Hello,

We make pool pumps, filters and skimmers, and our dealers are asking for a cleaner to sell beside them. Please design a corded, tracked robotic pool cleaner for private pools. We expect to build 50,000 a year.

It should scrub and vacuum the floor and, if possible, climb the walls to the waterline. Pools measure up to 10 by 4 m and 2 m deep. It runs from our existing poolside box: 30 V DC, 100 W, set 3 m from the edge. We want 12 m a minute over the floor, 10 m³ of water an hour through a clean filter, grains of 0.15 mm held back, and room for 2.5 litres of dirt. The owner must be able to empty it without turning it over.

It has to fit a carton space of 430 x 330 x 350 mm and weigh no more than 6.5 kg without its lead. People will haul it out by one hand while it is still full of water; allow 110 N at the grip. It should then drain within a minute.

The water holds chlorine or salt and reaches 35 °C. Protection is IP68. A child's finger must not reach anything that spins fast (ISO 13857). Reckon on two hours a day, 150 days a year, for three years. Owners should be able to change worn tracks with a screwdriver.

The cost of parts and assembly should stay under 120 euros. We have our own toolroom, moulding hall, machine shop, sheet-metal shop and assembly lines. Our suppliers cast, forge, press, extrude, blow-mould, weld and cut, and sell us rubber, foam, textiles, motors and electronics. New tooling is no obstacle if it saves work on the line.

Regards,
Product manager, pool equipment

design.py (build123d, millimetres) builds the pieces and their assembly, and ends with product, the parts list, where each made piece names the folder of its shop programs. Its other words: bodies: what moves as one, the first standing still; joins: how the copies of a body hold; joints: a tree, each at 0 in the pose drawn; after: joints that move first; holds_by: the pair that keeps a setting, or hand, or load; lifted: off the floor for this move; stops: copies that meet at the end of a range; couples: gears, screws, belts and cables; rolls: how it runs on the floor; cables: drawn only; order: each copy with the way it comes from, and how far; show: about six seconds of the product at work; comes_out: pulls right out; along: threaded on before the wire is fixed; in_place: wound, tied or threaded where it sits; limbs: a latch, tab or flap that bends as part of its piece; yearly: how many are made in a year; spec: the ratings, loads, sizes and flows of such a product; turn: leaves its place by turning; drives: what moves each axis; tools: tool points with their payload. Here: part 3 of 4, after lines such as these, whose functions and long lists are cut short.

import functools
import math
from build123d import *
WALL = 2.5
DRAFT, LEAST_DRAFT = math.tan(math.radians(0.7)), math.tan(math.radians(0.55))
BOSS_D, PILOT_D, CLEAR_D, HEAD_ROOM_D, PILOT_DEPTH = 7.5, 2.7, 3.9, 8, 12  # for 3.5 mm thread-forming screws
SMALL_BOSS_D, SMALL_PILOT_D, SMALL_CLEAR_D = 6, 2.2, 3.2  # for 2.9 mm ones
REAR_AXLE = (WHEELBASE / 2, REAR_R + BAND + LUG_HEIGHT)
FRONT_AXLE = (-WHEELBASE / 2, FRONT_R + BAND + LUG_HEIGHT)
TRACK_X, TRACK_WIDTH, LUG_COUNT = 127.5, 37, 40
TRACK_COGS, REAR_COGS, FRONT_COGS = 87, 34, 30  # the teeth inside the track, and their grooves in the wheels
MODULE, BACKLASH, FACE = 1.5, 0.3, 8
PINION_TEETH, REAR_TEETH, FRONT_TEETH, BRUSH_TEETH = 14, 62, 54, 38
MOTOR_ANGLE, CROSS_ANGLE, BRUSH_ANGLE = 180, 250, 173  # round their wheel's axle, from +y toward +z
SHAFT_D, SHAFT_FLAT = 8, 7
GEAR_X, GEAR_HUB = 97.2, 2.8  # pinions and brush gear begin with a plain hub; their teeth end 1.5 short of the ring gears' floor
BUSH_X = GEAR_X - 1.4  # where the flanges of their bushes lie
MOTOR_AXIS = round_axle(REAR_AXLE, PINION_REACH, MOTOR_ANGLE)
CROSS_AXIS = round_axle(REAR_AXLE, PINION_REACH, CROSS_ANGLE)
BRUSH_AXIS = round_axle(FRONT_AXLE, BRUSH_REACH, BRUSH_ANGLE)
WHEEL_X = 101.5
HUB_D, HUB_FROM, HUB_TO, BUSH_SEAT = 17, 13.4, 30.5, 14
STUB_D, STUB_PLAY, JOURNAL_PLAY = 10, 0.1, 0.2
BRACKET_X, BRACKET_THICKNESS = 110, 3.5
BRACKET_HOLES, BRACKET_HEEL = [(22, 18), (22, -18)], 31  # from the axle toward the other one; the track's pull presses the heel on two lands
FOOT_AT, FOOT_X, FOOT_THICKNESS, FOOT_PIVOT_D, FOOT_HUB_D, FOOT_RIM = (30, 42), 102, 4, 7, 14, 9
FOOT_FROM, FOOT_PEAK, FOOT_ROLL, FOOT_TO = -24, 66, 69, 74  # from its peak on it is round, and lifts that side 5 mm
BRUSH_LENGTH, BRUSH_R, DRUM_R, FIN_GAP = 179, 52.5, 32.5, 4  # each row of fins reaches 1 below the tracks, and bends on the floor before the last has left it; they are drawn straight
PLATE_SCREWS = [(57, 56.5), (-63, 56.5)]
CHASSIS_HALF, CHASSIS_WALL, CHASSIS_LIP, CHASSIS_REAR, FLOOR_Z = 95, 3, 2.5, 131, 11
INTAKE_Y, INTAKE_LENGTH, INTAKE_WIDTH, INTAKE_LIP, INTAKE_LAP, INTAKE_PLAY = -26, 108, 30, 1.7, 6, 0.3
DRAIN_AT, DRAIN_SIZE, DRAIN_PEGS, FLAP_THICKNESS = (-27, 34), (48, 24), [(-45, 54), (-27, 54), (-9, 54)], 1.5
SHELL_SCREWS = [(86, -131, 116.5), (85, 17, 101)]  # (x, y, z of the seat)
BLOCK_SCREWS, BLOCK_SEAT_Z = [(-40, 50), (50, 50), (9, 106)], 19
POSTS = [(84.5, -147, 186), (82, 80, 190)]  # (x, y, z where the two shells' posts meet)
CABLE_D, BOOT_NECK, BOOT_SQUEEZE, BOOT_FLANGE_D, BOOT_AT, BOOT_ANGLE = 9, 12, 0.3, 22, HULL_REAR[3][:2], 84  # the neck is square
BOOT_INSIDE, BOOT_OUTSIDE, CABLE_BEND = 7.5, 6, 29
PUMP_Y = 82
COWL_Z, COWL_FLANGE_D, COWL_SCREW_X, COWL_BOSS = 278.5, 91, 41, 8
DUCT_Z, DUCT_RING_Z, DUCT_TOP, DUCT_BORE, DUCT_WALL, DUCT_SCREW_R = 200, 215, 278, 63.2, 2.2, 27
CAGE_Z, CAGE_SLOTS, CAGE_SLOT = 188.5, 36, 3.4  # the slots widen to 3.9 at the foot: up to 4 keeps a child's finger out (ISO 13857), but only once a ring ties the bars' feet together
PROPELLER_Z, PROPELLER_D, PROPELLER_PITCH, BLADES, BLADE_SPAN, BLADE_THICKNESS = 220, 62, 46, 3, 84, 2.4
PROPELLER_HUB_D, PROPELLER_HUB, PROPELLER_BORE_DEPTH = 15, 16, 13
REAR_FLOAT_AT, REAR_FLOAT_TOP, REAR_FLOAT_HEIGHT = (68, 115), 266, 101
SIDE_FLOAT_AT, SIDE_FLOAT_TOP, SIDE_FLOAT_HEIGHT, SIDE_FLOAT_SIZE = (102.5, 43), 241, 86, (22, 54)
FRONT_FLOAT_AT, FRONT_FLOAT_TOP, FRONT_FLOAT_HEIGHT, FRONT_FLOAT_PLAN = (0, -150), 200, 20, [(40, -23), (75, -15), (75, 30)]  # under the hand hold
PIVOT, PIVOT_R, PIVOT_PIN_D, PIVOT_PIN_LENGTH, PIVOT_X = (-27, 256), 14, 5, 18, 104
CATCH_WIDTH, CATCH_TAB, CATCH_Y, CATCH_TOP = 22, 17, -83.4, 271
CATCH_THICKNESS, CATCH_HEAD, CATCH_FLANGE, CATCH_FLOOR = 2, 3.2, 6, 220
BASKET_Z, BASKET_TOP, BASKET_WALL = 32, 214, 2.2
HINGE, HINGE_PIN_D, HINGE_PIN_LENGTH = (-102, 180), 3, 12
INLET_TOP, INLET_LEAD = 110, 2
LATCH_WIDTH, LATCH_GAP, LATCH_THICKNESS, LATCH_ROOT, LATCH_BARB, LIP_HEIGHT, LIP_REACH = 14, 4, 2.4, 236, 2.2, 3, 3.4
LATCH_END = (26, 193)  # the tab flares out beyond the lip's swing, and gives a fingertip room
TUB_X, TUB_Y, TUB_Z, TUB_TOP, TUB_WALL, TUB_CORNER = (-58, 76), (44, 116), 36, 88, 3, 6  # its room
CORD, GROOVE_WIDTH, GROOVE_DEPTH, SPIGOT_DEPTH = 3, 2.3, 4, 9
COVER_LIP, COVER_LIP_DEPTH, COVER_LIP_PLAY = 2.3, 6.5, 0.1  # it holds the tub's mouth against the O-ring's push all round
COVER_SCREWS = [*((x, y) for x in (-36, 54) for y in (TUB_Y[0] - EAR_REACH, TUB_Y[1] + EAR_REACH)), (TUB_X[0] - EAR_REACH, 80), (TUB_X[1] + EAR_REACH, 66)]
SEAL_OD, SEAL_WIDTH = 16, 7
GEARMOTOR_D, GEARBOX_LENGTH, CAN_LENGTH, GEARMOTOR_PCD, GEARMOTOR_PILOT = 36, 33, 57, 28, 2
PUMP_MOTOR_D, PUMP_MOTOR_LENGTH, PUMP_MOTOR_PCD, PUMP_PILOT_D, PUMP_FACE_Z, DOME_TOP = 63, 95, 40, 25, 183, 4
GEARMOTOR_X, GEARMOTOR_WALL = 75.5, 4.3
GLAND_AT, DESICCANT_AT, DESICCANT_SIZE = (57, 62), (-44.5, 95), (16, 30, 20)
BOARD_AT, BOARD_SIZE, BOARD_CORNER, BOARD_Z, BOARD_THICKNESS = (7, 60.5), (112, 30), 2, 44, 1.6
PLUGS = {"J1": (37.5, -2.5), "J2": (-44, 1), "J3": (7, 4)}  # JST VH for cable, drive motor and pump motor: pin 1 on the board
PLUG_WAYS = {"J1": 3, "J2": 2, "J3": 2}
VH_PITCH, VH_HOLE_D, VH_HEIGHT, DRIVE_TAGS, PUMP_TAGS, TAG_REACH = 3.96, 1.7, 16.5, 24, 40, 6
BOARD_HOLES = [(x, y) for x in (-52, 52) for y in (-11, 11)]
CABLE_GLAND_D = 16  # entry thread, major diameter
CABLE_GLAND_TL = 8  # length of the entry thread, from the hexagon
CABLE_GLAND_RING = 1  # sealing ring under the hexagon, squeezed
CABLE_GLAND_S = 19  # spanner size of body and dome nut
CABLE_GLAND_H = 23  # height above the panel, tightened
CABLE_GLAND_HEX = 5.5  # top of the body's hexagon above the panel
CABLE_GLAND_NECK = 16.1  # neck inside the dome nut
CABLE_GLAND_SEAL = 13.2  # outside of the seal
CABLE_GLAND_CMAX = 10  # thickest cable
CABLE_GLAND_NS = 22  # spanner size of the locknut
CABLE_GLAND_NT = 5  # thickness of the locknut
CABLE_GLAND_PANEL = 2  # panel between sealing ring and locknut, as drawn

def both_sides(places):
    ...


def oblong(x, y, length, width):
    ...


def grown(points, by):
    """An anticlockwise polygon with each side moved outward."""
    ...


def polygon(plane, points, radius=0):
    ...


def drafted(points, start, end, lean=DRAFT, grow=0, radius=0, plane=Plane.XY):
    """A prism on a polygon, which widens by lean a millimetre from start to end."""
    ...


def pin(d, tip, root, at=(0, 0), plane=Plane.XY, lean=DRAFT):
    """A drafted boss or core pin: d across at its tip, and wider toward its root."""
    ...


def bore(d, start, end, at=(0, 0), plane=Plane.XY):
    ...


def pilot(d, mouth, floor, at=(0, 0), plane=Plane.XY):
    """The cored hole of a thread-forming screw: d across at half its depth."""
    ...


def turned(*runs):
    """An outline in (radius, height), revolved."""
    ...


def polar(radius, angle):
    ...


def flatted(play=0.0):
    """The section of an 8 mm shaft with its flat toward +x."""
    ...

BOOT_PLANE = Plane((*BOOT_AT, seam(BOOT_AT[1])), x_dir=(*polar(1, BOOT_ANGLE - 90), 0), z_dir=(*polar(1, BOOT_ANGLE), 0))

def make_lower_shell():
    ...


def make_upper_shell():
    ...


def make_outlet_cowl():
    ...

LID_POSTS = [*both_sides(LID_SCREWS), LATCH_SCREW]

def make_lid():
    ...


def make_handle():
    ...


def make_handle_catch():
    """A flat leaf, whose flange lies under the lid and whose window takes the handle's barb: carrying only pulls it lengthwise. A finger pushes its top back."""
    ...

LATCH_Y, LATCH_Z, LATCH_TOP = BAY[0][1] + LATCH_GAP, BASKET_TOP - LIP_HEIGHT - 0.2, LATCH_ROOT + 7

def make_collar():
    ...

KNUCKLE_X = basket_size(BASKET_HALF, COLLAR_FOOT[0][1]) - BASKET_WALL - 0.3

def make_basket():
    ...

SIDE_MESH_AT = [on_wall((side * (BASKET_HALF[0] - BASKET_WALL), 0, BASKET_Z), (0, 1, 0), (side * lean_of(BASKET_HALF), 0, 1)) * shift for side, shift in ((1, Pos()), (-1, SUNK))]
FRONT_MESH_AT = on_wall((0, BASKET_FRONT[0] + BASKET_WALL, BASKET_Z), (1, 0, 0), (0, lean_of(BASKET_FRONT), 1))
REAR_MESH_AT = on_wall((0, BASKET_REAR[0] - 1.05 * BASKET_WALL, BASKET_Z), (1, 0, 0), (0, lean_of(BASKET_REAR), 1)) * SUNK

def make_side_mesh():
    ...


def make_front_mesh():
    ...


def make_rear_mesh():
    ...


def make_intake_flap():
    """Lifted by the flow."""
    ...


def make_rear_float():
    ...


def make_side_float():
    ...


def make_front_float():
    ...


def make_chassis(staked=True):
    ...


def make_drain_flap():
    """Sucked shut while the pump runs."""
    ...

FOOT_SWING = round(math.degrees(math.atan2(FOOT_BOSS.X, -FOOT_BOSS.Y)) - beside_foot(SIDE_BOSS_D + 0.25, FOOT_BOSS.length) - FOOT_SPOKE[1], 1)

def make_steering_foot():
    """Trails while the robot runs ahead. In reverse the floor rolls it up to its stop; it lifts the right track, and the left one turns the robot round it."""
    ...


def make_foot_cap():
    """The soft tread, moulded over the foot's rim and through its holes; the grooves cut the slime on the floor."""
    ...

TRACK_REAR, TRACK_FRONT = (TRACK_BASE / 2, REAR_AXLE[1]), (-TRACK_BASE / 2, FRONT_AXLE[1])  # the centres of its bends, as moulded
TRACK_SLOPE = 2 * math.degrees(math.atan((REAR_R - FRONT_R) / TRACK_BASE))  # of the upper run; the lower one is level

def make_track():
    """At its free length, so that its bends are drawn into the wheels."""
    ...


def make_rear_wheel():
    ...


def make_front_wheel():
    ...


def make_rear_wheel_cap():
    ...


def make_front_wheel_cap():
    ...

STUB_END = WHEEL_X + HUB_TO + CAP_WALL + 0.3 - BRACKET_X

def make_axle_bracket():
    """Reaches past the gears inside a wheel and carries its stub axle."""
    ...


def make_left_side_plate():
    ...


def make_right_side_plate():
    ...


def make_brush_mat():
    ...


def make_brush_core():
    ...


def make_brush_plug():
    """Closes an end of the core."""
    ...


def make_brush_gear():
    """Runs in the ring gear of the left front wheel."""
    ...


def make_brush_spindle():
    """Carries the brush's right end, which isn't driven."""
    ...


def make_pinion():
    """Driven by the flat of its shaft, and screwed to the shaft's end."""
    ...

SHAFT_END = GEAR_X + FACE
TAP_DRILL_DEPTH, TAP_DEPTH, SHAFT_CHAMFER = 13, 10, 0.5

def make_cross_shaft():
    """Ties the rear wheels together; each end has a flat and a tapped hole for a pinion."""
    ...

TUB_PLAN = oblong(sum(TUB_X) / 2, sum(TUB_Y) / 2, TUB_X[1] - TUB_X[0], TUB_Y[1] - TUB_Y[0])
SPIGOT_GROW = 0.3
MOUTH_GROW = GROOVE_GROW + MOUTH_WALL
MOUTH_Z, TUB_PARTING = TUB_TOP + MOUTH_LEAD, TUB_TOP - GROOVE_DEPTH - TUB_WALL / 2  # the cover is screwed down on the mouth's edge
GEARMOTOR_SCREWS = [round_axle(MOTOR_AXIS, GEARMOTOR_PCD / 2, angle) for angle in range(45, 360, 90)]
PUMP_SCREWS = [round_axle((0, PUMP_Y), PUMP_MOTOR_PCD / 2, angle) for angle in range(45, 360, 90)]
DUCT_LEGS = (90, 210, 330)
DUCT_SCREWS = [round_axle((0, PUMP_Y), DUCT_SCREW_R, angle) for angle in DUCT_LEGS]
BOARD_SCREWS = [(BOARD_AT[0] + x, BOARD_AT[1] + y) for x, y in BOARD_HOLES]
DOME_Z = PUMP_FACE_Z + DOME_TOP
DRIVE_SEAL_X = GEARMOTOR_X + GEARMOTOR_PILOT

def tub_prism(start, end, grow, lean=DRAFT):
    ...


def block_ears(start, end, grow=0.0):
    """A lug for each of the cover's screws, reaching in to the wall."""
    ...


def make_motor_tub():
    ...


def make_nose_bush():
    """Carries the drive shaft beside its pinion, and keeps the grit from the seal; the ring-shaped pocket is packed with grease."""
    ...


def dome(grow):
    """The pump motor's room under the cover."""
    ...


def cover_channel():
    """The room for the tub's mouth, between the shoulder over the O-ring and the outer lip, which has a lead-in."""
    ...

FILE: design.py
def make_motor_cover():
    centre, top = (0, PUMP_Y), MOUTH_Z + TUB_WALL
    with BuildPart() as cover:
        add([tub_prism(MOUTH_Z - COVER_LIP_DEPTH, top, MOUTH_GROW + COVER_LIP_PLAY + COVER_LIP), *block_ears(top, MOUTH_Z)])
        add([cover_channel(), tub_prism(TUB_TOP + TUB_WALL, top + 1, -0.5)], mode=Mode.SUBTRACT)
        add(tub_prism(TUB_TOP - SPIGOT_DEPTH, TUB_TOP, SPIGOT_GROW - 0.1) - tub_prism(TUB_TOP, TUB_TOP - SPIGOT_DEPTH, SPIGOT_GROW - 2.4))
        add(dome(TUB_WALL))
        add([pin(SEAL_OD + 5, DOME_Z + SEAL_WIDTH + 0.3, DOME_Z - 1, centre), *(pin(BOSS_D - 0.5, DUCT_Z, DOME_Z - 1, at) for at in DUCT_SCREWS)])
        pocket = oblong(*DESICCANT_AT, *DESICCANT_SIZE[:2])  # the desiccant is wedged in it
        add(drafted(pocket, TUB_TOP - 12, TUB_TOP + 1, grow=1.1, radius=4) - drafted(pocket, TUB_TOP + 1, TUB_TOP - 12, grow=-0.4, radius=4))
        add([dome(0), bore(CABLE_GLAND_D + 0.2, TUB_TOP, TUB_TOP + TUB_WALL, GLAND_AT), *(bore(CLEAR_D, MOUTH_Z, top, at) for at in COVER_SCREWS)], mode=Mode.SUBTRACT)
        add(bore(CABLE_GLAND_NS + 4, TUB_TOP, TUB_TOP + TUB_WALL - CABLE_GLAND_PANEL, GLAND_AT), mode=Mode.SUBTRACT)
        add([bore(PUMP_PILOT_D + 0.2, PUMP_FACE_Z - 1, PUMP_FACE_Z + 2.1, centre), bore(SHAFT_D + 3, PUMP_FACE_Z, DOME_Z + 1, centre), bore(SEAL_OD, DOME_Z, DUCT_Z, centre)], mode=Mode.SUBTRACT)
        add([bore(4.3, PUMP_FACE_Z - 1, DOME_Z + 1, at) for at in PUMP_SCREWS] + [pilot(PILOT_D, DUCT_Z, DUCT_Z - PILOT_DEPTH - 0.5, at) for at in DUCT_SCREWS], mode=Mode.SUBTRACT)
    return cover.part


def duct_bore(grow):
    return pin(DUCT_BORE + 2 * grow, 0, DUCT_TOP - DUCT_Z, lean=LEAST_DRAFT)


def make_pump_duct():
    """Stands on three feet, in a cage of slots that lets the water in."""
    inner, outer, foot, top, ring = DUCT_BORE / 2, DUCT_BORE / 2 + DUCT_WALL, CAGE_Z - DUCT_Z, DUCT_TOP - DUCT_Z, DUCT_RING_Z - DUCT_Z
    slot = drafted(oblong(outer, 0, 12, CAGE_SLOT), ring, foot - 1, LEAST_DRAFT)
    with BuildPart() as duct:
        add(turned((inner + 0.3, foot), (outer - 0.35, foot), (outer - 0.2, 0), (outer + LEAST_DRAFT * top, top - 1.5), (outer + LEAST_DRAFT * top - 0.8, top), (inner + LEAST_DRAFT * top, top), (inner, 0)))
        add([Rot(0, 0, angle) * slot for angle in range(0, 360, 360 // CAGE_SLOTS) if angle not in DUCT_LEGS], mode=Mode.SUBTRACT)
        with PolarLocations(0, len(DUCT_LEGS), DUCT_LEGS[0]):
            add(drafted(oblong(DUCT_SCREW_R + 0.5, 0, 10, 7), WALL, 0, radius=2))  # no wider than the bar between two slots
        with PolarLocations(DUCT_SCREW_R, len(DUCT_LEGS), DUCT_LEGS[0]):
            add(bore(CLEAR_D, 0, WALL), mode=Mode.SUBTRACT)
    return duct.part


BLADE_ROWS = [(-1, 0.95, 0.5), (-2 / 3, 1, 0.85), (-1 / 3, 1, 1), (0, 1, 1), (1 / 3, 0.98, 0.95), (2 / 3, 0.92, 0.8), (1, 0.74, 0.5)]  # (round the hub, radius, thickness), as shares


def helicoid(sections):
    """A solid wound left-handed at the propeller's pitch through sections (angle, inner radius, outer radius, below, above)."""
    wires = []
    for angle, inner, outer, below, above in sections:
        z = PROPELLER_HUB / 2 + PROPELLER_PITCH * angle / 360
        wires.append(Wire.make_polygon([(*polar(r, -angle), z + dz) for r, dz in ((inner, -below), (outer, -below), (outer, above), (inner, above))]))
    return Solid.make_loft(wires)


def make_propeller():
    """Turns anticlockwise, so that its drag tightens the screw."""
    r, half = PROPELLER_HUB_D / 2, BLADE_THICKNESS / 2
    blade = helicoid([(share * BLADE_SPAN / 2, r - 1, reach * PROPELLER_D / 2, half * thick, half * thick) for share, reach, thick in BLADE_ROWS])
    with BuildPart() as propeller:
        add(turned((0, 0), (r - 0.1, 0), (r, PROPELLER_HUB / 2), (r - 0.1, PROPELLER_HUB), (0, PROPELLER_HUB)))
        with PolarLocations(0, BLADES, 60):
            add(blade)
        extrude(flatted(0.14), PROPELLER_BORE_DEPTH, dir=(0, 0, 1), taper=0.55, mode=Mode.SUBTRACT)
        Hole(2.15)
    return propeller.part


def make_control_board():
    with BuildPart() as board:
        with BuildSketch():
            RectangleRounded(*BOARD_SIZE, BOARD_CORNER)
            with Locations(BOARD_HOLES):
                Circle(SMALL_CLEAR_D / 2, mode=Mode.SUBTRACT)
            with Locations([(x + k * VH_PITCH, y) for name, (x, y) in PLUGS.items() for k in range(PLUG_WAYS[name])]):
                Circle(VH_HOLE_D / 2, mode=Mode.SUBTRACT)
        extrude(amount=BOARD_THICKNESS)
    return board.part


# ---------------------------------------------------------------- bought parts

def terminals(end, spacing):
    return [drafted(oblong(x, 0, 0.5, 4.8), end - TAG_REACH, end + 1, 0) for x in (-spacing / 2, spacing / 2)]


def motor_shaft(inside, length, flat):
    """An 8 mm stainless shaft with a flat, tapped M4 in its end."""
    with BuildPart() as shaft:
        add(bore(SHAFT_D, -inside, length))
        chamfer(shaft.edges().filter_by(GeomType.CIRCLE).sort_by(Axis.Z)[-1], 0.5)
        with Locations((SHAFT_FLAT, 0, length)):
            Box(SHAFT_D, SHAFT_D, 2 * flat, mode=Mode.SUBTRACT)
        add(bore(4, length - TAP_DEPTH, length), mode=Mode.SUBTRACT)
    return shaft.part


def make_gearbox():
    with BuildPart() as box:
        add(bore(GEARMOTOR_D, -GEARBOX_LENGTH, 0))
        chamfer(box.edges().filter_by(GeomType.CIRCLE), 0.4)
        add(bore(SEAL_OD - 0.1, 0, GEARMOTOR_PILOT))
        with PolarLocations(GEARMOTOR_PCD / 2, 4, 45):
            Cylinder(1.5, 14, mode=Mode.SUBTRACT)
        Cylinder(SHAFT_D / 2 + 0.05, 14.2, mode=Mode.SUBTRACT)
    return box.part


def make_drive_motor():
    end = -GEARBOX_LENGTH - CAN_LENGTH
    with BuildPart() as can:
        add(bore(GEARMOTOR_D - 0.2, end, -GEARBOX_LENGTH))
        fillet(can.edges().filter_by(GeomType.CIRCLE).sort_by(Axis.Z)[0], 1)
        add([bore(11.5, end - 2, end), *terminals(end, DRIVE_TAGS)])
    return can.part


def make_drive_shaft():
    return motor_shaft(7, SHAFT_END - GEARMOTOR_X, FACE)


def make_pump_motor():
    with BuildPart() as motor:
        add(bore(PUMP_MOTOR_D, -PUMP_MOTOR_LENGTH, 0))
        chamfer(motor.edges().filter_by(GeomType.CIRCLE), 1)
        add([bore(PUMP_PILOT_D, 0, 2), bore(24, -PUMP_MOTOR_LENGTH - 2, -PUMP_MOTOR_LENGTH), *terminals(-PUMP_MOTOR_LENGTH, PUMP_TAGS)])
        with PolarLocations(PUMP_MOTOR_PCD / 2, 4, 45):
            Cylinder(2, 16, mode=Mode.SUBTRACT)
        Cylinder(SHAFT_D / 2 + 0.05, 2 * PUMP_MOTOR_LENGTH - 10, mode=Mode.SUBTRACT)
    return motor.part


PUMP_SHAFT = PROPELLER_Z + PROPELLER_BORE_DEPTH - PUMP_FACE_Z


def make_pump_shaft():
    return motor_shaft(PUMP_MOTOR_LENGTH - 5.1, PUMP_SHAFT, PROPELLER_BORE_DEPTH + 1)


def make_lip_seal():
    """Its sprung lip faces the water, at +z; grease lies between it and the second lip."""
    r, outer = SHAFT_D / 2, SEAL_OD / 2
    with BuildPart() as seal:
        add(turned((r - 0.1, 0.3), (r + 0.3, 0), (outer - 0.3, 0), (outer + 0.1, 0.7), (outer + 0.1, SEAL_WIDTH), (outer - 1, SEAL_WIDTH), (outer - 1, 2), (r + 1.7, 2),
                   (r + 2, SEAL_WIDTH - 0.5), (r + 1.2, SEAL_WIDTH - 0.5), (r - 0.1, 5), (r + 0.8, 2), (r + 0.8, 1.2)))
    return seal.part


def make_cover_o_ring():
    """Drawn as it lies, stretched round the cover's spigot."""
    middle = SPIGOT_GROW + GROOVE_WIDTH / 2
    path = polygon(Plane.XY, grown(TUB_PLAN, middle), TUB_CORNER + middle)
    with BuildPart() as ring:
        with BuildSketch(Plane(path @ 0, z_dir=path % 0)):
            Circle(CORD / 2)
        sweep(path=path)
    return ring.part


def cable_gland_helper(s, z, h):
    with BuildPart() as hexagon:
        with Locations((0, 0, z)):
            Cylinder(0.578 * s, h, align=(Align.CENTER, Align.CENTER, Align.MIN))
        chamfer(hexagon.faces().sort_by(Axis.Z)[-1].edges(), 0.05 * s)
        with BuildSketch(Plane.XY.offset(z)):
            RegularPolygon(s / 2, 6, major_radius=False)
        extrude(amount=h, mode=Mode.INTERSECT)
    return hexagon.part


def make_cable_gland_body():
    r, top, end = CABLE_GLAND_D / 2, 0.66 * CABLE_GLAND_H, CABLE_GLAND_RING - CABLE_GLAND_TL
    with BuildPart() as body:
        add(cable_gland_helper(CABLE_GLAND_S, CABLE_GLAND_RING, CABLE_GLAND_HEX - CABLE_GLAND_RING))
        with BuildSketch(Plane.XZ):  # entry thread below, neck for the dome nut above
            Polygon((0, end), (r - 0.7, end), (r, end + 0.7), (r, CABLE_GLAND_RING + 0.5), (CABLE_GLAND_NECK / 2, CABLE_GLAND_RING + 0.5), (CABLE_GLAND_NECK / 2, top), (0, top), align=None)
        revolve(axis=Axis.Z)
        with BuildSketch(Plane.XZ):  # cable bore, and the pocket of the seal
            Polygon((0, -CABLE_GLAND_TL - 1), (CABLE_GLAND_CMAX / 2 + 0.4, -CABLE_GLAND_TL - 1), (CABLE_GLAND_CMAX / 2 + 0.4, CABLE_GLAND_HEX), (CABLE_GLAND_SEAL / 2, CABLE_GLAND_HEX), (CABLE_GLAND_SEAL / 2, top + 1), (0, top + 1), align=None)
        revolve(axis=Axis.Z, mode=Mode.SUBTRACT)
    return body.part


def make_cable_gland_seal():
    with BuildPart() as seal:
        with BuildSketch(Plane.XZ):
            Polygon((CABLE_D / 2, CABLE_GLAND_HEX), (CABLE_GLAND_SEAL / 2 - 0.05, CABLE_GLAND_HEX), (CABLE_GLAND_SEAL / 2 - 0.05, 0.7 * CABLE_GLAND_H), (CABLE_GLAND_CMAX / 2 + 0.6, 0.93 * CABLE_GLAND_H), (CABLE_D / 2, 0.93 * CABLE_GLAND_H), align=None)
        revolve(axis=Axis.Z)
        with BuildSketch():  # the sealing ring under the hexagon
            Circle(CABLE_GLAND_S / 2)
            Circle(CABLE_GLAND_D / 2 + 0.1, mode=Mode.SUBTRACT)
        extrude(amount=CABLE_GLAND_RING)
    return seal.part

def make_cable_gland_dome_nut():
    low, mouth = CABLE_GLAND_HEX + 1, CABLE_GLAND_CMAX / 2 + 0.7
    with BuildPart() as nut:
        add(cable_gland_helper(CABLE_GLAND_S, low, 0.64 * CABLE_GLAND_H - low))
        with BuildSketch(Plane.XZ):  # the rounded dome
            with BuildLine():
                Polyline((0, low), (0.48 * CABLE_GLAND_S, low), (0.48 * CABLE_GLAND_S, 0.7 * CABLE_GLAND_H))
                RadiusArc((0.48 * CABLE_GLAND_S, 0.7 * CABLE_GLAND_H), (mouth + 0.5, CABLE_GLAND_H), -0.42 * CABLE_GLAND_S)
                Polyline((mouth + 0.5, CABLE_GLAND_H), (0, CABLE_GLAND_H), (0, low))
            make_face()
        revolve(axis=Axis.Z)
        with BuildSketch(Plane.XZ):  # thread, then the cone that squeezes the seal
            Polygon((0, low - 1), (CABLE_GLAND_NECK / 2 + 0.05, low - 1), (CABLE_GLAND_NECK / 2 + 0.05, 0.67 * CABLE_GLAND_H), (CABLE_GLAND_SEAL / 2, 0.7 * CABLE_GLAND_H + 0.1), (mouth, 0.93 * CABLE_GLAND_H), (mouth, CABLE_GLAND_H + 1), (0, CABLE_GLAND_H + 1), align=None)
        revolve(axis=Axis.Z, mode=Mode.SUBTRACT)
    return nut.part


def make_cable_gland_locknut():
    with BuildPart() as nut:
        add(cable_gland_helper(CABLE_GLAND_NS, CABLE_GLAND_PANEL, CABLE_GLAND_NT), rotation=(180, 0, 0))
        Cylinder(CABLE_GLAND_D / 2 + 0.05, 4 * CABLE_GLAND_H, mode=Mode.SUBTRACT)
    return nut.part


def make_strain_relief():
    """Moulded onto the floating cable and squeezed between the two shells: its flange takes a pull, its square neck the twist, and its bell mouth keeps the cable from kinking."""
    r, flange, wall = CABLE_D / 2, BOOT_FLANGE_D / 2, -WALL - 0.1
    with BuildPart() as boot:
        add(turned((0, -BOOT_INSIDE), (flange - 1, -BOOT_INSIDE), (flange, 1 - BOOT_INSIDE), (flange, wall), (0, wall)))
        with BuildSketch():
            Rectangle(BOOT_NECK + BOOT_SQUEEZE, BOOT_NECK + BOOT_SQUEEZE)
        extrude(amount=wall)
        add(turned((0, 0), (flange - 1, 0), (flange - 1, 2), (flange - 3, BOOT_OUTSIDE), (0, BOOT_OUTSIDE)))
        add(turned((0, -BOOT_INSIDE), (r, -BOOT_INSIDE), [(r, 0), (r + 0.8, BOOT_OUTSIDE * 0.6), (r + 2, BOOT_OUTSIDE)], (0, BOOT_OUTSIDE)), mode=Mode.SUBTRACT)
    return boot.part


def vh_plug(ways):
    """A JST VH header with its plug latched on; pin 1 is at the origin."""
    middle, length = (ways - 1) * VH_PITCH / 2, ways * VH_PITCH
    with BuildPart() as plug:
        add(drafted(oblong(middle, -0.6, length, 8.4), 0, 3.2, 0))
        add(drafted(oblong(middle, -1, length - 0.1, 7), 3.2, VH_HEIGHT, 0))
        add(drafted(oblong(middle, 3.2, 4.4, 1.6), 3.2, VH_HEIGHT - 2, 0))  # the latch, which keys it
        add([drafted(oblong(k * VH_PITCH, 0, 1.14, 1.14), -3.7, 0, 0) for k in range(ways)])
    return plug.part


def make_desiccant():
    with BuildPart() as bag:
        Box(*DESICCANT_SIZE, align=(Align.CENTER, Align.CENTER, Align.MIN))
        fillet(bag.edges(), 4)
    return bag.part


def bush(inner, length, flange):
    """A plastic plain bush, drawn as pressed in; its flange stands on z = 0."""
    r = inner / 2
    with BuildPart() as part:
        add(turned((r + 0.03, 1 - length), (r + 0.6, 1 - length), (r + 1, 1.7 - length), (r + 1, 0), (flange / 2, 0), (flange / 2, 1), (r + 0.3, 1), (r + 0.03, 0.7)))
    return part.part


def washer(inner, outer, thickness):
    with BuildPart() as part:
        add(turned((inner / 2, 0), (outer / 2, 0), (outer / 2, thickness), (inner / 2, thickness)))
    return part.part


def grooved_pin(d, length):
    """ISO 8740; the ridges beside its three grooves, which bite 0.1 deeper, are left off"""
    with BuildPart() as part:
        add(bore(d, 0, length))
        chamfer(part.edges().filter_by(GeomType.CIRCLE), d / 10)
        with PolarLocations(d / 2, 3):
            Box(d / 8, d / 8, 2 * length, rotation=(0, 0, 45), mode=Mode.SUBTRACT)
    return part.part


def pan_screw(d, length, head_d, head_height, point):
    """A pan head with a cross recess; point is the length of its tip's cone."""
    tip = 0.1 * d if point > 1 else d / 2 - point
    with BuildPart() as screw:
        add(turned((0, -length), (tip, -length), (d / 2, point - length), (d / 2, 0), (head_d / 2, 0), [(head_d / 2, 0.5 * head_height), (0.44 * head_d, 0.8 * head_height), (0.32 * head_d, head_height)], (0, head_height)))
        with BuildSketch(Plane.XY.offset(head_height)):
            Rectangle(0.55 * head_d, 0.12 * head_d)
            Rectangle(0.12 * head_d, 0.55 * head_d)
        extrude(amount=-0.6 * head_height, mode=Mode.SUBTRACT)
    return screw.part


# ---------------------------------------------------------------- assembly

def on_axis(side, x, axis, turn=0.0):
    """A piece on a cross axis, its z pointing outward on that side; turn is the angle of its own x, from +y toward +z."""
    return Pos(side * x, *axis) * Rot(0, 0, 90 - 90 * side) * Plane.YZ.location * Rot(0, 0, turn if side > 0 else 180 - turn)


def from_below(x, y, z):
    return Pos(x, y, z) * Rot(180, 0, 0)


def meshed(angle, ring_teeth, ring_turn, teeth):
    """How a gear is turned where it runs in a ring gear at that angle."""
    return angle + (ring_turn - angle) * ring_teeth / teeth


def plug_pin(name, k, height=0):
    return (BOARD_AT[0] + PLUGS[name][0] + k * VH_PITCH, BOARD_AT[1] + PLUGS[name][1], BOARD_Z + BOARD_THICKNESS + height)


SIDES = (1, -1)
REAR_TURN, FRONT_TURN = TRACK_SLOPE / 2, TRACK_SLOPE / 2 + 180 / FRONT_COGS  # in mesh with the tracks
MOTOR_TURN, CROSS_TURN = (meshed(angle, REAR_TEETH, REAR_TURN, PINION_TEETH) for angle in (MOTOR_ANGLE, CROSS_ANGLE))
BRUSH_TURN = meshed(BRUSH_ANGLE, FRONT_TEETH, FRONT_TURN, BRUSH_TEETH)
PINIONS = [(1, MOTOR_AXIS, MOTOR_TURN), (1, CROSS_AXIS, CROSS_TURN), (-1, CROSS_AXIS, CROSS_TURN)]
AXLES = [(side, axle) for axle in (REAR_AXLE, FRONT_AXLE) for side in SIDES]

if __name__ == "__main__":
    track, rear_wheel, front_wheel, rear_cap, front_cap = make_track(), make_rear_wheel(), make_front_wheel(), make_rear_wheel_cap(), make_front_wheel_cap()
    bracket, pinion, plug, drain_flap, side_mesh, seal = make_axle_bracket(), make_pinion(), make_brush_plug(), make_drain_flap(), make_side_mesh(), make_lip_seal()
    rear_float, side_float = make_rear_float(), make_side_float()
    screw, wheel_screw = pan_screw(3.5, 13, 6.6, 2.9, 2.8), pan_screw(4.2, 16, 8, 3.5, 3.4)
    small_screw, foot_screw = pan_screw(2.9, 9.5, 5.5, 2.4, 2.3), pan_screw(3.5, 9.5, 6.6, 2.9, 2.8)
    m3_screw, m4_screw = pan_screw(3, 10, 5.6, 2.4, 0.35), pan_screw(4, 12, 8, 3.1, 0.5)
    wheel_bush, brush_bush, shaft_bush = bush(STUB_D, 17, 18), bush(STUB_D, 7, 18), bush(SHAFT_D, 5.5, 15)
    wheel_washer, shaft_washer, m3_seal, m4_seal = washer(5.3, 15, 1), washer(4.3, 12, 1), washer(3.6, 7.5, 1), washer(4.6, 9, 1)
    pivot_pin, hinge_pin = grooved_pin(PIVOT_PIN_D, PIVOT_PIN_LENGTH), grooved_pin(HINGE_PIN_D, HINGE_PIN_LENGTH)
    gearmotor, pump, foot = on_axis(1, GEARMOTOR_X, MOTOR_AXIS), Pos(0, PUMP_Y, PUMP_FACE_Z), on_axis(1, -FOOT_X, FOOT_AT)
    axle_line = Pos(0, *TRACK_REAR) * Rot(TRACK_SLOPE / 2, 0, 0)
    gland = Pos(*GLAND_AT, TUB_TOP + TUB_WALL)
    bracket_places = [on_axis(side, BRACKET_X, axle, 180 * (axle is REAR_AXLE)) for side, axle in AXLES]
    assembly = Compound(children=[
        make_chassis(),  # Chassis-1
        make_lower_shell(),  # Lower shell-1
        make_upper_shell(),  # Upper shell-1
        Pos(0, PUMP_Y, COWL_Z) * make_outlet_cowl(),  # Outlet cowl-1
        make_left_side_plate(),  # Left side plate-1
        make_right_side_plate(),  # Right side plate-1
        *[Pos(x, y, REAR_FLOAT_TOP - REAR_FLOAT_HEIGHT / 2) * Rot(0, 180 * (x < 0), 0) * rear_float for x, y in both_sides([REAR_FLOAT_AT])],  # Rear float
        *[Pos(x, y, SIDE_FLOAT_TOP - SIDE_FLOAT_HEIGHT / 2) * side_float for x, y in both_sides([SIDE_FLOAT_AT])],  # Side float
        Pos(*FRONT_FLOAT_AT, FRONT_FLOAT_TOP - FRONT_FLOAT_HEIGHT / 2) * make_front_float(),  # Front float-1
        foot * make_steering_foot(),  # Steering foot-1
        foot * make_foot_cap(),  # Foot cap-1
        on_axis(-1, FOOT_X + FOOT_THICKNESS / 2 + 0.2, FOOT_AT) * shaft_washer,  # Foot washer-1
        on_axis(-1, FOOT_X + FOOT_THICKNESS / 2 + 1.2, FOOT_AT) * foot_screw,  # Foot screw-1
        *[on_axis(side, CHASSIS_HALF, DRAIN_AT, 90 - 90 * side) * drain_flap for side in SIDES],  # Drain flap
        BOOT_PLANE.location * make_strain_relief(),  # Strain relief-1
        Pos(TRACK_X) * track,  # Track-1
        Pos(-TRACK_X) * axle_line * Rot(0, 180, 0) * axle_line.inverse() * track,  # Track-2
        *[on_axis(side, WHEEL_X, REAR_AXLE, REAR_TURN) * rear_wheel for side in SIDES],  # Rear wheel
        *[on_axis(side, WHEEL_X, FRONT_AXLE, FRONT_TURN) * front_wheel for side in SIDES],  # Front wheel
        *[on_axis(side, WHEEL_X, REAR_AXLE) * rear_cap for side in SIDES],  # Rear wheel cap
        *[on_axis(side, WHEEL_X, FRONT_AXLE) * front_cap for side in SIDES],  # Front wheel cap
        *[place * bracket for place in bracket_places],  # Axle bracket
        *[on_axis(side, WHEEL_X + HUB_FROM, axle) * Rot(180, 0, 0) * wheel_bush for side, axle in AXLES],  # Wheel bush
        *[place * Pos(0, 0, STUB_END) * wheel_washer for place in bracket_places],  # Wheel washer
        *[place * Pos(0, 0, STUB_END + 1) * wheel_screw for place in bracket_places],  # Wheel screw
        on_axis(1, 0, BRUSH_AXIS) * make_brush_mat(),  # Brush mat-1
        on_axis(1, 0, BRUSH_AXIS) * make_brush_core(),  # Brush core-1
        *[on_axis(side, BRUSH_LENGTH / 2, BRUSH_AXIS, BRUSH_TURN) * plug for side in SIDES],  # Brush plug
        on_axis(1, GEAR_X, BRUSH_AXIS, BRUSH_TURN) * make_brush_gear(),  # Brush gear-1
        on_axis(-1, GEAR_X, BRUSH_AXIS, BRUSH_TURN) * make_brush_spindle(),  # Brush spindle-1
        *[on_axis(side, BUSH_X, BRUSH_AXIS) * brush_bush for side in SIDES],  # Brush bush
        *[on_axis(side, BUSH_X, CROSS_AXIS) * shaft_bush for side in SIDES],  # Shaft bush
        on_axis(1, BUSH_X, MOTOR_AXIS) * make_nose_bush(),  # Nose bush-1
        *[on_axis(side, GEAR_X, axis, turn) * pinion for side, axis, turn in PINIONS],  # Pinion
        on_axis(1, 0, CROSS_AXIS, CROSS_TURN) * make_cross_shaft(),  # Cross shaft-1
        *[on_axis(side, SHAFT_END + GEAR_HUB, axis) * shaft_washer for side, axis, _ in PINIONS],  # Shaft washer
        Pos(0, PUMP_Y, PROPELLER_Z + PROPELLER_HUB) * shaft_washer,  # Shaft washer-4
        *[on_axis(side, SHAFT_END + GEAR_HUB + 1, axis) * m4_screw for side, axis, _ in PINIONS],  # Pinion screw
        make_motor_tub(),  # Motor tub-1
        make_motor_cover(),  # Motor cover-1
        Pos(0, 0, TUB_TOP - GROOVE_DEPTH / 2) * make_cover_o_ring(),  # Cover O-ring-1
        gearmotor * make_gearbox(),  # Drive gearbox-1
        gearmotor * make_drive_motor(),  # Drive motor-1
        on_axis(1, GEARMOTOR_X, MOTOR_AXIS, MOTOR_TURN) * make_drive_shaft(),  # Drive shaft-1
        pump * make_pump_motor(),  # Pump motor-1
        pump * make_pump_shaft(),  # Pump shaft-1
        on_axis(1, DRIVE_SEAL_X, MOTOR_AXIS) * seal,  # Lip seal-1
        Pos(0, PUMP_Y, DOME_Z) * seal,  # Lip seal-2
        *[on_axis(1, GEARMOTOR_X + GEARMOTOR_WALL, at) * m3_seal for at in GEARMOTOR_SCREWS],  # Sealing washer M3
        *[on_axis(1, GEARMOTOR_X + GEARMOTOR_WALL + 1, at) * m3_screw for at in GEARMOTOR_SCREWS],  # Gearmotor screw
        *[Pos(*at, DOME_Z) * m4_seal for at in PUMP_SCREWS],  # Sealing washer M4
        *[Pos(*at, DOME_Z + 1) * m4_screw for at in PUMP_SCREWS],  # Pump screw
        Pos(0, PUMP_Y, PROPELLER_Z + PROPELLER_HUB + 1) * m4_screw,  # Pump screw-5
        Pos(*BOARD_AT, BOARD_Z) * make_control_board(),  # Control board-1
        Pos(plug_pin("J1", 0)) * vh_plug(3),  # Cable plug-1
        *[Pos(plug_pin(name, 0)) * vh_plug(2) for name in ("J2", "J3")],  # Motor plug
        *[Pos(*at, BOARD_Z + BOARD_THICKNESS) * small_screw for at in BOARD_SCREWS],  # Board screw
        from_below(*DESICCANT_AT, TUB_TOP) * make_desiccant(),  # Desiccant bag-1
        gland * make_cable_gland_body(),  # Gland body-1
        gland * make_cable_gland_seal(),  # Gland seal-1
        gland * make_cable_gland_dome_nut(),  # Gland dome nut-1
        gland * make_cable_gland_locknut(),  # Gland locknut-1
        Pos(0, PUMP_Y, DUCT_Z) * make_pump_duct(),  # Pump duct-1
        Pos(0, PUMP_Y, PROPELLER_Z) * make_propeller(),  # Propeller-1
        make_lid(),  # Lid-1
        make_handle(),  # Handle-1
        make_handle_catch(),  # Handle catch-1
        *[on_axis(side, PIVOT_X - PIVOT_PIN_LENGTH / 2, PIVOT) * pivot_pin for side in SIDES],  # Handle pin
        make_collar(),  # Collar-1
        make_basket(),  # Basket-1
        *[on_axis(side, KNUCKLE_X - 9, HINGE) * hinge_pin for side in SIDES],  # Hinge pin
        *[place * side_mesh for place in SIDE_MESH_AT],  # Side mesh
        FRONT_MESH_AT * make_front_mesh(),  # Front mesh-1
        REAR_MESH_AT * make_rear_mesh(),  # Rear mesh-1
        Pos(0, INTAKE_Y, INLET_TOP) * make_intake_flap(),  # Intake flap-1
        *[from_below(x, PUMP_Y, COWL_Z - COWL_BOSS - 2) * small_screw for x in (-COWL_SCREW_X, COWL_SCREW_X)],  # Cowl screw
        *[Pos(*at, MOUTH_Z + TUB_WALL) * screw for at in COVER_SCREWS],  # Cover screw
        *[Pos(*at, DUCT_Z + WALL) * screw for at in DUCT_SCREWS],  # Duct screw
        *[from_below(*at, BLOCK_SEAT_Z - WALL) * screw for at in BLOCK_SCREWS],  # Block screw
        *[from_below(x, y, z - WALL) * screw for x, y, z in both_sides(SHELL_SCREWS)],  # Shell screw
        *[Pos(x, y, z + WALL) * screw for x, y, z in both_sides(POSTS)],  # Post screw
        *[from_below(x, y, z - WALL) * screw for x, y, z in LID_POSTS],  # Lid screw
        *[place * Pos(*at, BRACKET_THICKNESS) * screw for place in bracket_places for at in BRACKET_HOLES],  # Bracket screw
        *[on_axis(side, BRACKET_X + WALL, at) * screw for side in SIDES for at in PLATE_SCREWS],  # Plate screw
    ])


def copies(name, count, first=1):
    return [f"{name}-{k}" for k in range(first, first + count)]


def made(name, material, finish, **more):
    return {name: {"folder": name.lower().replace(" ", "_"), "material": material, "finish": finish, **more}}


def stainless(standard):
    return {"bought": standard, "material": "stainless steel 316", "finish": "stainless steel"}


def tapped(d, pitch, x, y, start, end):
    return {"male": False, "d": d, "pitch": pitch, "from": [x, y, start], "to": [x, y, end]}


def put(names, way, travel):
    return {"put": [names] if isinstance(names, str) else names, "from": way, "travel": travel}


def from_both_sides(names, travel):
    """Steps for copies that alternate left and right, or that come left first in pairs."""
    return [put(names[0::2], LEFT, travel), put(names[1::2], RIGHT, travel)]


def axle_joint(name, axis):
    return {"name": name, "type": "hinge", "on": "frame", "moves": name, "at": [0, *axis], "axis": [1, 0, 0]}


def lead(colour, *points, d=1.8):
    return {"d": d, "finish": colour, "through": [["frame", [*at], [*way]] for at, way in points]}


def supply_lead():
    """In through the strain relief, down behind the duct, under the float and past the pump motor to the gland."""
    outside, inside = (BOOT_PLANE.from_local_coords((0, 0, z)) for z in (BOOT_OUTSIDE, -BOOT_INSIDE))
    drop, level = Vector(DOWN) * CABLE_BEND, TUB_TOP + TUB_WALL + CABLE_GLAND_H + CABLE_BEND + 2
    turn = inside + Vector(BOOT_WAY) * CABLE_BEND
    start, end = Vector(turn.X, turn.Y, level), Vector(*GLAND_AT, level)
    way = (end - start).normalized()
    return lead("dark grey rubber", (outside, BOOT_WAY), (inside, BOOT_WAY), (turn + drop, DOWN), (start - drop, DOWN), (start + way * CABLE_BEND, way), (end - way * CABLE_BEND, way),
                (end + drop, DOWN), ((*GLAND_AT, GLAND_FOOT), DOWN), d=CABLE_D)


def supply_core(k, colour):
    """From the gland along the tub's front wall, and back to its plug."""
    x, z, plug = GLAND_AT[0] + 1.9 * (k - 1), 69.5 + 2 * k, plug_pin("J1", k, VH_HEIGHT)
    return lead(colour, ((x, GLAND_AT[1], GLAND_FOOT), DOWN), ((x, GLAND_AT[1], z + 6.5), DOWN), ((x, 53.5, z), AHEAD), ((x - 6.5, 47, z), RIGHT), ((-8, 47, z), RIGHT),
                ((-14.5, 53.5, z), BEHIND), ((-8, 60, z), LEFT), ((plug[0] - z + plug[2], plug[1], z), LEFT), (plug, DOWN))


def pump_lead(k, colour):
    """From its tag along the gearmotor, and back to its plug."""
    x, y, z, plug = (k - 0.5) * PUMP_TAGS, PUMP_Y - 2.5 * (1 - k), 75.5 - 2.2 * k, plug_pin("J3", k, VH_HEIGHT)
    return lead(colour, ((x, PUMP_Y, PUMP_TAG_Z), DOWN), ((x + 8, y, z), LEFT), ((64, y, z), LEFT), ((70.5, y - 6.5, z), AHEAD), ((64, y - 13, z), RIGHT), ((plug[0] + 12, y - 13, z), RIGHT), (plug, DOWN))


UP, DOWN, LEFT, RIGHT, AHEAD, BEHIND = [0, 0, 1], [0, 0, -1], [1, 0, 0], [-1, 0, 0], [0, -1, 0], [0, 1, 0]
BLUE, BLACK, GREY = "#1a56ab plastic", "black plastic", "#c9cacc plastic"
GEARMOTOR = "planetary gear motor 36 mm, 24 V, 200 rpm, 0.9 N m, with a 30 mm stainless shaft"
PUMP_MOTOR = "brushed DC motor 63 x 95, 24 V, 50 W, 2800 rpm, 0.17 N m, ball bearings, stainless shaft, with a thermal cut-out"
GLAND = "cable gland M16 x 1.5, cable 4.5 to 10 mm, nylon, IP68"
BUSH = {"material": "acetal (POM)", "finish": "dark grey plastic"}
DRIVE_TORQUE, DRIVE_RPM, PUMP_TORQUE, PUMP_PEAK, PUMP_RPM = 0.9, 200, 0.17, 0.24, 2800  # the peaks are those at the board's current limits
LIFT, HANDLE_UP, BASKET_OPEN, LATCH_OPEN, CATCH_OPEN = 280, 90, 110, 5, 5.5
FLOATS, MESHES = [*copies("Rear float", 2), *copies("Side float", 2), "Front float-1"], [*copies("Side mesh", 2), "Front mesh-1", "Rear mesh-1"]
CARRY_NEWTONS = 110  # the robot and the water that is still in it
CATCH_ROOT = CATCH_FLOOR + 3
BOOT_WAY, GLAND_FOOT = tuple(-BOOT_PLANE.z_dir), TUB_TOP + TUB_WALL + CABLE_GLAND_RING - CABLE_GLAND_TL
DRIVE_TAG_X, PUMP_TAG_Z = GEARMOTOR_X - GEARBOX_LENGTH - CAN_LENGTH - TAG_REACH, PUMP_FACE_Z - PUMP_MOTOR_LENGTH - TAG_REACH

product = {
    "name": "Tracked robotic pool cleaner",
    "yearly": 50000,
    "pieces": {
        **made("Chassis", "PP-GF30", BLACK, set=True),  # only the six pegs of the drain flaps are formed after fitting
        **made("Lower shell", "ASA", BLUE), **made("Upper shell", "ASA", BLUE), **made("Outlet cowl", "ASA", BLUE),
        **made("Left side plate", "ASA", GREY), **made("Right side plate", "ASA", GREY),
        **made("Rear float", "foam", "white foam"), **made("Side float", "foam", "white foam"), **made("Front float", "foam", "white foam"),
        **made("Steering foot", "PBT-GF30", BLACK), **made("Foot cap", "TPE", "black rubber"),
        **made("Drain flap", "rubber EPDM", "black rubber"), **made("Intake flap", "rubber EPDM", "black rubber"),
        **made("Track", "TPU", "black rubber"), **made("Rear wheel", "acetal (POM)", BLACK), **made("Front wheel", "acetal (POM)", BLACK),
        **made("Rear wheel cap", "ASA", BLACK), **made("Front wheel cap", "ASA", BLACK), **made("Axle bracket", "PP-GF30", BLACK),
        **made("Brush mat", "TPE", "#9c9ea1 plastic"), **made("Brush core", "PVC", BLACK), **made("Brush plug", "PVC", BLACK),
        **made("Brush gear", "PBT-GF30", BLACK), **made("Brush spindle", "acetal (POM)", BLACK), **made("Pinion", "PBT-GF30", "white plastic"),  # nylon would swell
        **made("Cross shaft", "stainless steel 316", "stainless steel", threads=[tapped(4, 0.7, 0, 0, end * SHAFT_END, end * (SHAFT_END - TAP_DEPTH)) for end in SIDES]),
        **made("Motor tub", "PP-GF30", "dark grey plastic"), **made("Motor cover", "PP-GF30", "dark grey plastic"), **made("Nose bush", "acetal (POM)", "white plastic"),
        **made("Pump duct", "ABS", BLACK), **made("Propeller", "PP-GF30", BLACK), **made("Control board", "FR4", "green"),
        **made("Lid", "PC", "clear"), **made("Handle", "PP-GF30", BLUE), **made("Handle catch", "PC", "clear"),
        **made("Collar", "PP", "#4a4a48 plastic"), **made("Basket", "PP", BLACK),
        **made("Side mesh", "fabric", "white fabric"), **made("Front mesh", "fabric", "white fabric"), **made("Rear mesh", "fabric", "white fabric"),
        "Drive gearbox": {"bought": GEARMOTOR, "material": "steel and zinc", "finish": "steel", "grams": 155,
                          "threads": [tapped(3, 0.5, *polar(GEARMOTOR_PCD / 2, angle), 0, -7) for angle in range(45, 360, 90)]},
        "Drive motor": {"bought": GEARMOTOR, "material": "zinc steel", "finish": "grey zinc steel", "grams": 215},
        "Drive shaft": {"bought": GEARMOTOR, "material": "stainless steel 316", "finish": "stainless steel", "grams": 14,
                        "threads": [tapped(4, 0.7, 0, 0, SHAFT_END - GEARMOTOR_X, SHAFT_END - GEARMOTOR_X - TAP_DEPTH)]},
        "Pump motor": {"bought": PUMP_MOTOR, "material": "zinc steel", "finish": "grey zinc steel", "grams": 1000,
                       "threads": [tapped(4, 0.7, *polar(PUMP_MOTOR_PCD / 2, angle), 0, -8) for angle in range(45, 360, 90)]},
        "Pump shaft": {"bought": PUMP_MOTOR, "material": "stainless steel 316", "finish": "stainless steel", "grams": 55, "threads": [tapped(4, 0.7, 0, 0, PUMP_SHAFT, PUMP_SHAFT - TAP_DEPTH)]},
        "Lip seal": {"bought": "rotary shaft seal 8 x 16 x 7, two lips, greased, nitrile, stainless spring", "material": "rubber NBR", "finish": "black rubber", "grams": 2},
        "Cover O-ring": {"bought": "O-ring 124 x 3, EPDM", "material": "rubber EPDM", "finish": "black rubber", "grams": 3.5},
        "Gland body": {"bought": GLAND, "material": "pa6", "finish": "light grey", "grams": 3.3, "threads": [{"male": True, "d": CABLE_GLAND_D, "pitch": 1.5, "from": [0, 0, 1], "to": [0, 0, -7]}]},
        "Gland seal": {"bought": GLAND, "material": "rubber", "finish": "black", "grams": 1.0},
        "Gland dome nut": {"bought": GLAND, "material": "pa6", "finish": "light grey", "grams": 2.1},
        "Gland locknut": {"bought": GLAND, "material": "pa6", "finish": "light grey", "grams": 1.3, "threads": [tapped(CABLE_GLAND_D, 1.5, 0, 0, -2, -7)]},
        # the swivel floats 1.2 m from the robot and sheds the twist of its turns; only the relief and what lies inside the robot are drawn and weighed
        "Strain relief": {"bought": "floating supply lead 16.5 m, 2 x 1 mm2 and 1 x 0.34 mm2 in a 9 mm foamed jacket, with an in-line swivel and a moulded-on relief for a 12 mm square hole", "material": "TPU", "finish": "black rubber", "grams": 4},
        "Desiccant bag": {"bought": "silica gel bag 5 g", "material": "non-woven fabric", "finish": "white fabric", "grams": 5},
        **{f"{use} plug": {"bought": f"JST VH connector, {ways} ways, 10 A: header, keyed plug and crimp terminals", "material": "pa6", "finish": "white plastic", "grams": 0.7 * ways} for use, ways in (("Cable", 3), ("Motor", 2))},
        "Wheel bush": {"bought": "flanged plain bush 10 x 12 x 17, flange 18, plastic", "grams": 1.1, **BUSH},
        "Brush bush": {"bought": "flanged plain bush 10 x 12 x 7, flange 18, plastic", "grams": 0.6, **BUSH},
        "Shaft bush": {"bought": "flanged plain bush 8 x 10 x 5.5, flange 15, plastic", "grams": 0.4, **BUSH},
        "Wheel washer": {**stainless("large washer ISO7093 M5, 15 x 1, A4"), "grams": 1.2},
        **{f"{place} washer": {**stainless("large washer ISO7093 M4, 12 x 1, A4"), "grams": 0.8} for place in ("Shaft", "Foot")},
        "Sealing washer M3": {**stainless("bonded seal M3, 3.6 x 7.5 x 1, A4 and EPDM"), "grams": 0.2},
        "Sealing washer M4": {**stainless("bonded seal M4, 4.6 x 9 x 1, A4 and EPDM"), "grams": 0.3},
        "Wheel screw": stainless("TAPPING 4.2x16"), "Cowl screw": stainless("TAPPING 2.9x9.5"), "Board screw": stainless("TAPPING 2.9x9.5"), "Foot screw": stainless("TAPPING 3.5x9.5"),
        **{f"{place} screw": stainless("TAPPING 3.5x13") for place in ("Cover", "Duct", "Block", "Shell", "Post", "Lid", "Bracket", "Plate")},
        "Gearmotor screw": stainless("ISO7045 M3x10"), "Pump screw": stainless("ISO7045 M4x12"), "Pinion screw": stainless("ISO7045 M4x12"),
        "Hinge pin": {**stainless("grooved pin ISO 8740 3 x 12, A4"), "grams": 0.7}, "Handle pin": {**stainless("grooved pin ISO 8740 5 x 18, A4"), "grams": 2.8},
    },
    "bodies": {
        "frame": ["Chassis-1"],
        "drive": ["Drive shaft-1", "Pinion-1", "Shaft washer-1", "Pinion screw-1"],
        "left rear wheel": ["Rear wheel-1", "Rear wheel cap-1", "Wheel bush-1"],
        "right rear wheel": ["Rear wheel-2", "Rear wheel cap-2", "Wheel bush-2"],
        "left front wheel": ["Front wheel-1", "Front wheel cap-1", "Wheel bush-3"],
        "right front wheel": ["Front wheel-2", "Front wheel cap-2", "Wheel bush-4"],
        "cross shaft": ["Cross shaft-1", *copies("Pinion", 2, 2), *copies("Shaft washer", 2, 2), *copies("Pinion screw", 2, 2)],
        "steering foot": ["Steering foot-1", "Foot cap-1"],
        "brush": ["Brush core-1", "Brush mat-1", *copies("Brush plug", 2), "Brush gear-1", "Brush spindle-1"],
        "propeller": ["Pump shaft-1", "Propeller-1", "Shaft washer-4", "Pump screw-5"],
        "canister": ["Lid-1", "Collar-1", "Handle catch-1", *copies("Lid screw", len(LID_POSTS))],
        "handle": ["Handle-1", *copies("Handle pin", 2)],
        "basket": ["Basket-1", *MESHES, "Intake flap-1", *copies("Hinge pin", 2)],
    },
    "joins": [
        # each bush's flange is also trapped, by a gear, the brush's spindle or an axle bracket
        *([bush_copy, "Chassis-1", "press"] for bush_copy in copies("Brush bush", 2) + copies("Shaft bush", 2)), ["Nose bush-1", "Motor tub-1", "press"],
        *([bush_copy, wheel_copy, "press"] for bush_copy, wheel_copy in zip(copies("Wheel bush", 4), copies("Rear wheel", 2) + copies("Front wheel", 2))),
        *([f"{end} wheel cap-{k}", f"{end} wheel-{k}", "snap"] for end in ("Rear", "Front") for k in (1, 2)),  # the bead only seats a cap; the wheel's washer and screw keep it on
        *(["Chassis-1", flap, "stake"] for flap in copies("Drain flap", 2)), ["Intake flap-1", "Basket-1", "press"],
        *([block, "Upper shell-1", "press"] for block in FLOATS), ["Foot cap-1", "Steering foot-1", "overmould"],
        *([bolt, shaft, "glue"] for bolt, shaft in zip([*copies("Pinion screw", 3), "Pump screw-5"], ["Drive shaft-1", "Cross shaft-1", "Cross shaft-1", "Pump shaft-1"])),  # threadlocker
        # sealing threadlocker, too, on the screws through the block's wall: at 0.15 N m (M3) and 0.35 N m (M4) their washers press the plastic with under 13 MPa
        *([bolt, motor, "glue"] for name, motor in (("Gearmotor screw", "Drive gearbox-1"), ("Pump screw", "Pump motor-1")) for bolt in copies(name, 4)),
        ["Lip seal-1", "Motor tub-1", "press"], ["Lip seal-2", "Motor cover-1", "press"], ["Desiccant bag-1", "Motor cover-1", "press"],
        ["Cover O-ring-1", "Motor cover-1", "press"],  # stretched 3% round the spigot, and squeezed 21% by the tub (16% with its mouth on the cover's lip)
        *([socket, "Control board-1", "solder"] for socket in ["Cable plug-1", *copies("Motor plug", 2)]),
        ["Brush mat-1", "Brush core-1", "press"], *([end, "Brush core-1", "glue"] for end in copies("Brush plug", 2)),
        *([peg, "Handle-1", "press"] for peg in copies("Handle pin", 2)), *([peg, "Basket-1", "press"] for peg in copies("Hinge pin", 2)),
        ["Handle catch-1", "Lid-1", "weld"],
        *(["Basket-1", panel, "overmould"] for panel in MESHES),
    ],
    "joints": [
        axle_joint("drive", MOTOR_AXIS), axle_joint("cross shaft", CROSS_AXIS), axle_joint("brush", BRUSH_AXIS),
        *(axle_joint(f"{side} {end} wheel", axle) for side in ("left", "right") for end, axle in (("rear", REAR_AXLE), ("front", FRONT_AXLE))),
        # no hand lifts the robot: the floor's friction stands the foot up, and the foot raises that side
        {**axle_joint("steering foot", FOOT_AT), "range": [-FOOT_ROLL, FOOT_SWING], "holds_by": "load", "lifted": True},
        {"name": "propeller", "type": "hinge", "on": "frame", "moves": "propeller", "at": [0, PUMP_Y, PROPELLER_Z], "axis": UP},
        {"name": "canister", "type": "slide", "on": "frame", "moves": "canister", "at": [0, INTAKE_Y, BASKET_TOP], "axis": UP, "range": [0, LIFT], "comes_out": True,
         "after": {"handle": HANDLE_UP}, "holds_by": "hand"},  # while lifted; seated, it is locked by the folded handle's tails
        {"name": "handle", "type": "hinge", "on": "canister", "moves": "handle", "at": [0, *PIVOT], "axis": RIGHT, "range": [0, HANDLE_UP],
         "after": {"catch": CATCH_OPEN}, "holds_by": ["Handle catch-1", "Handle-1"]},
        {"name": "basket", "type": "hinge", "on": "canister", "moves": "basket", "at": [0, *HINGE], "axis": RIGHT, "range": [0, BASKET_OPEN],
         "after": {"handle": HANDLE_UP, "canister": LIFT, "latch": LATCH_OPEN}, "holds_by": ["Collar-1", "Basket-1"]},
    ],

    "limbs": [{"name": "latch", "of": "Collar-1", "box": [[-LATCH_WIDTH, LATCH_Y - LATCH_BARB - 0.5, LATCH_END[1] - 1], [LATCH_WIDTH, LATCH_END[0] + 4, LATCH_ROOT - 0.5]],
               "at": [0, LATCH_Y + LATCH_THICKNESS / 2, LATCH_ROOT], "axis": LEFT, "range": [0, LATCH_OPEN]},
              {"name": "catch", "of": "Handle catch-1", "box": [[-CATCH_WIDTH, CATCH_Y - CATCH_HEAD, CATCH_ROOT + 0.5], [CATCH_WIDTH, CATCH_Y + CATCH_HEAD, CATCH_TOP + 1]],
               "at": [0, CATCH_Y, CATCH_ROOT], "axis": RIGHT, "range": [0, CATCH_OPEN]}],
    "couples": [
        {"follows": "left rear wheel", "drive": "drive", "ratio": PINION_TEETH / REAR_TEETH, "between": ["Rear wheel-1", "Pinion-1"]},
        {"follows": "cross shaft", "drive": "left rear wheel", "ratio": REAR_TEETH / PINION_TEETH, "between": ["Pinion-2", "Rear wheel-1"]},
        {"follows": "right rear wheel", "drive": "cross shaft", "ratio": PINION_TEETH / REAR_TEETH, "between": ["Rear wheel-2", "Pinion-3"]},
        {"follows": "left front wheel", "drive": "left rear wheel", "between": ["Front wheel-1", "Rear wheel-1"], "belt": "Track-1"},
        {"follows": "right front wheel", "drive": "right rear wheel", "between": ["Front wheel-2", "Rear wheel-2"], "belt": "Track-2"},
        {"follows": "brush", "drive": "left front wheel", "ratio": FRONT_TEETH / BRUSH_TEETH, "between": ["Brush gear-1", "Front wheel-1"]},
    ],
    "drives": [
        {"joint": "drive", "by": ["Drive gearbox-1", "Drive shaft-1"], "rated": DRIVE_TORQUE, "peak": 2 * DRIVE_TORQUE, "speed": 6 * DRIVE_RPM},
        {"joint": "propeller", "by": ["Pump motor-1", "Pump shaft-1"], "rated": PUMP_TORQUE, "peak": PUMP_PEAK, "speed": 6 * PUMP_RPM},
    ],
    "stops": [{"joint": "handle", "at": HANDLE_UP, "between": ["Handle-1", "Lid-1"]}, {"joint": "basket", "at": BASKET_OPEN, "between": ["Basket-1", "Collar-1"]},
              *({"joint": "steering foot", "at": angle, "between": ["Steering foot-1", "Chassis-1"]} for angle in (-FOOT_ROLL, FOOT_SWING))],
    # all four wheels roll inside the tracks, and only the tracks carry the robot
    "rolls": {"along": AHEAD, "wheels": [["left rear wheel", "Rear wheel-1"], ["right rear wheel", "Rear wheel-2"]], "driven_by": "left rear wheel"},
    "tools": [{"on": "Basket-1", "at": [0, INTAKE_Y, INLET_TOP], "payload_kg": 1}],  # a basketful of wet leaves and sand
    # 30 V DC, 3.3 A at most (28 V after the cable): from the poolside box, which is left out and whose button stops the robot by cutting this rail,
    #   through the floating cable (plus, minus, signal), strain relief and gland to J1, the 4 A fuse F1 and the suppressor D1.
    # 5 V, 12 mA: from the regulator U1, for the microcontroller U2 and the comparator U5. 3.3 V, 2 mA: from U6, for the motion sensor U4.
    # Drive motor, 24 V, 1.2 A rated and 0.5 A where the tracks slip, limited at 2.5 A: H-bridge U3 at 80 to 86% duty, plug J2, two leads; the shunt R4 tells a jam.
    # Pump motor, 24 V, 2.7 A: transistor Q1 at 80 to 86% duty with the 5 A diode D2, plug J3, two leads; the shunt R1 tells that it is out of the water.
    # U5 adds both shunts and cuts the pump's pulses short at a mean of 3.3 A, whatever U2 does. So the rail holds up in a jam, and U2 stops a pump that draws over 3.8 A.
    # U4 tells a wall by the tilt and the knock, and the angle of a turn by its gyro; a turn that fails is tried again. The pump is throttled meanwhile.
    # The leads from the cover lie in loops, so that it can be held 80 above the tub while they are plugged in.
    "cables": [
        supply_lead(),
        *(supply_core(k, colour) for k, colour in enumerate(("red plastic", "black plastic", "white plastic"))),
        lead("red plastic", ((DRIVE_TAG_X, MOTOR_AXIS[0] + DRIVE_TAGS / 2, MOTOR_AXIS[1]), RIGHT), ((-32, 95, 60), AHEAD), ((-35, 72, 70), AHEAD), (plug_pin("J2", 0, VH_HEIGHT), DOWN)),
        lead("black plastic", ((DRIVE_TAG_X, MOTOR_AXIS[0] - DRIVE_TAGS / 2, MOTOR_AXIS[1]), RIGHT), ((-29, 78, 64), (-0.2, -0.6, 0.77)), ((-31, 69, 70), AHEAD), (plug_pin("J2", 1, VH_HEIGHT), DOWN)),
        pump_lead(0, "black plastic"), pump_lead(1, "red plastic"),
    ],
    "order": [
        {"group": "cover", "steps": [
            {"put": ["Motor cover-1"]}, put(["Cover O-ring-1", "Desiccant bag-1"], DOWN, 30), put("Lip seal-2", UP, 20), put(["Pump motor-1", "Pump shaft-1"], DOWN, 165),
            put(copies("Sealing washer M4", 4), UP, 60), put(copies("Pump screw", 4), UP, 60), put(["Gland body-1", "Gland seal-1", "Gland dome nut-1"], UP, 30), put("Gland locknut-1", DOWN, 30),
            put("Pump duct-1", UP, 50), put(copies("Duct screw", 3), UP, 100), put("Propeller-1", UP, 70), put("Shaft washer-4", UP, 50), put("Pump screw-5", UP, 60)]},
        {"group": "board", "steps": [{"put": ["Control board-1"]}, put(["Cable plug-1", *copies("Motor plug", 2)], UP, 20)]},
        {"group": "motor block", "steps": [
            {"put": ["Motor tub-1"]}, put("Lip seal-1", LEFT, 20), {"put": ["Drive gearbox-1", "Drive motor-1", "Drive shaft-1"], "path": [[-31, 0, 0], [0, 0, 60]]},
            put(copies("Sealing washer M3", 4), LEFT, 40), put(copies("Gearmotor screw", 4), LEFT, 40), put("Nose bush-1", LEFT, 20), put("@board", UP, 60), put(copies("Board screw", 4), UP, 60),
            put("@cover", UP, 30), put(copies("Cover screw", len(COVER_SCREWS)), UP, 40)]},
        {"group": "top", "steps": [{"put": ["Upper shell-1"]}, put("Outlet cowl-1", UP, 30), put(copies("Cowl screw", 2), DOWN, 60), put(FLOATS, DOWN, 90)]},
        {"group": "brush", "steps": [{"put": ["Brush core-1"]}, *from_both_sides(copies("Brush plug", 2), 30), put("Brush mat-1", LEFT, 190)]},
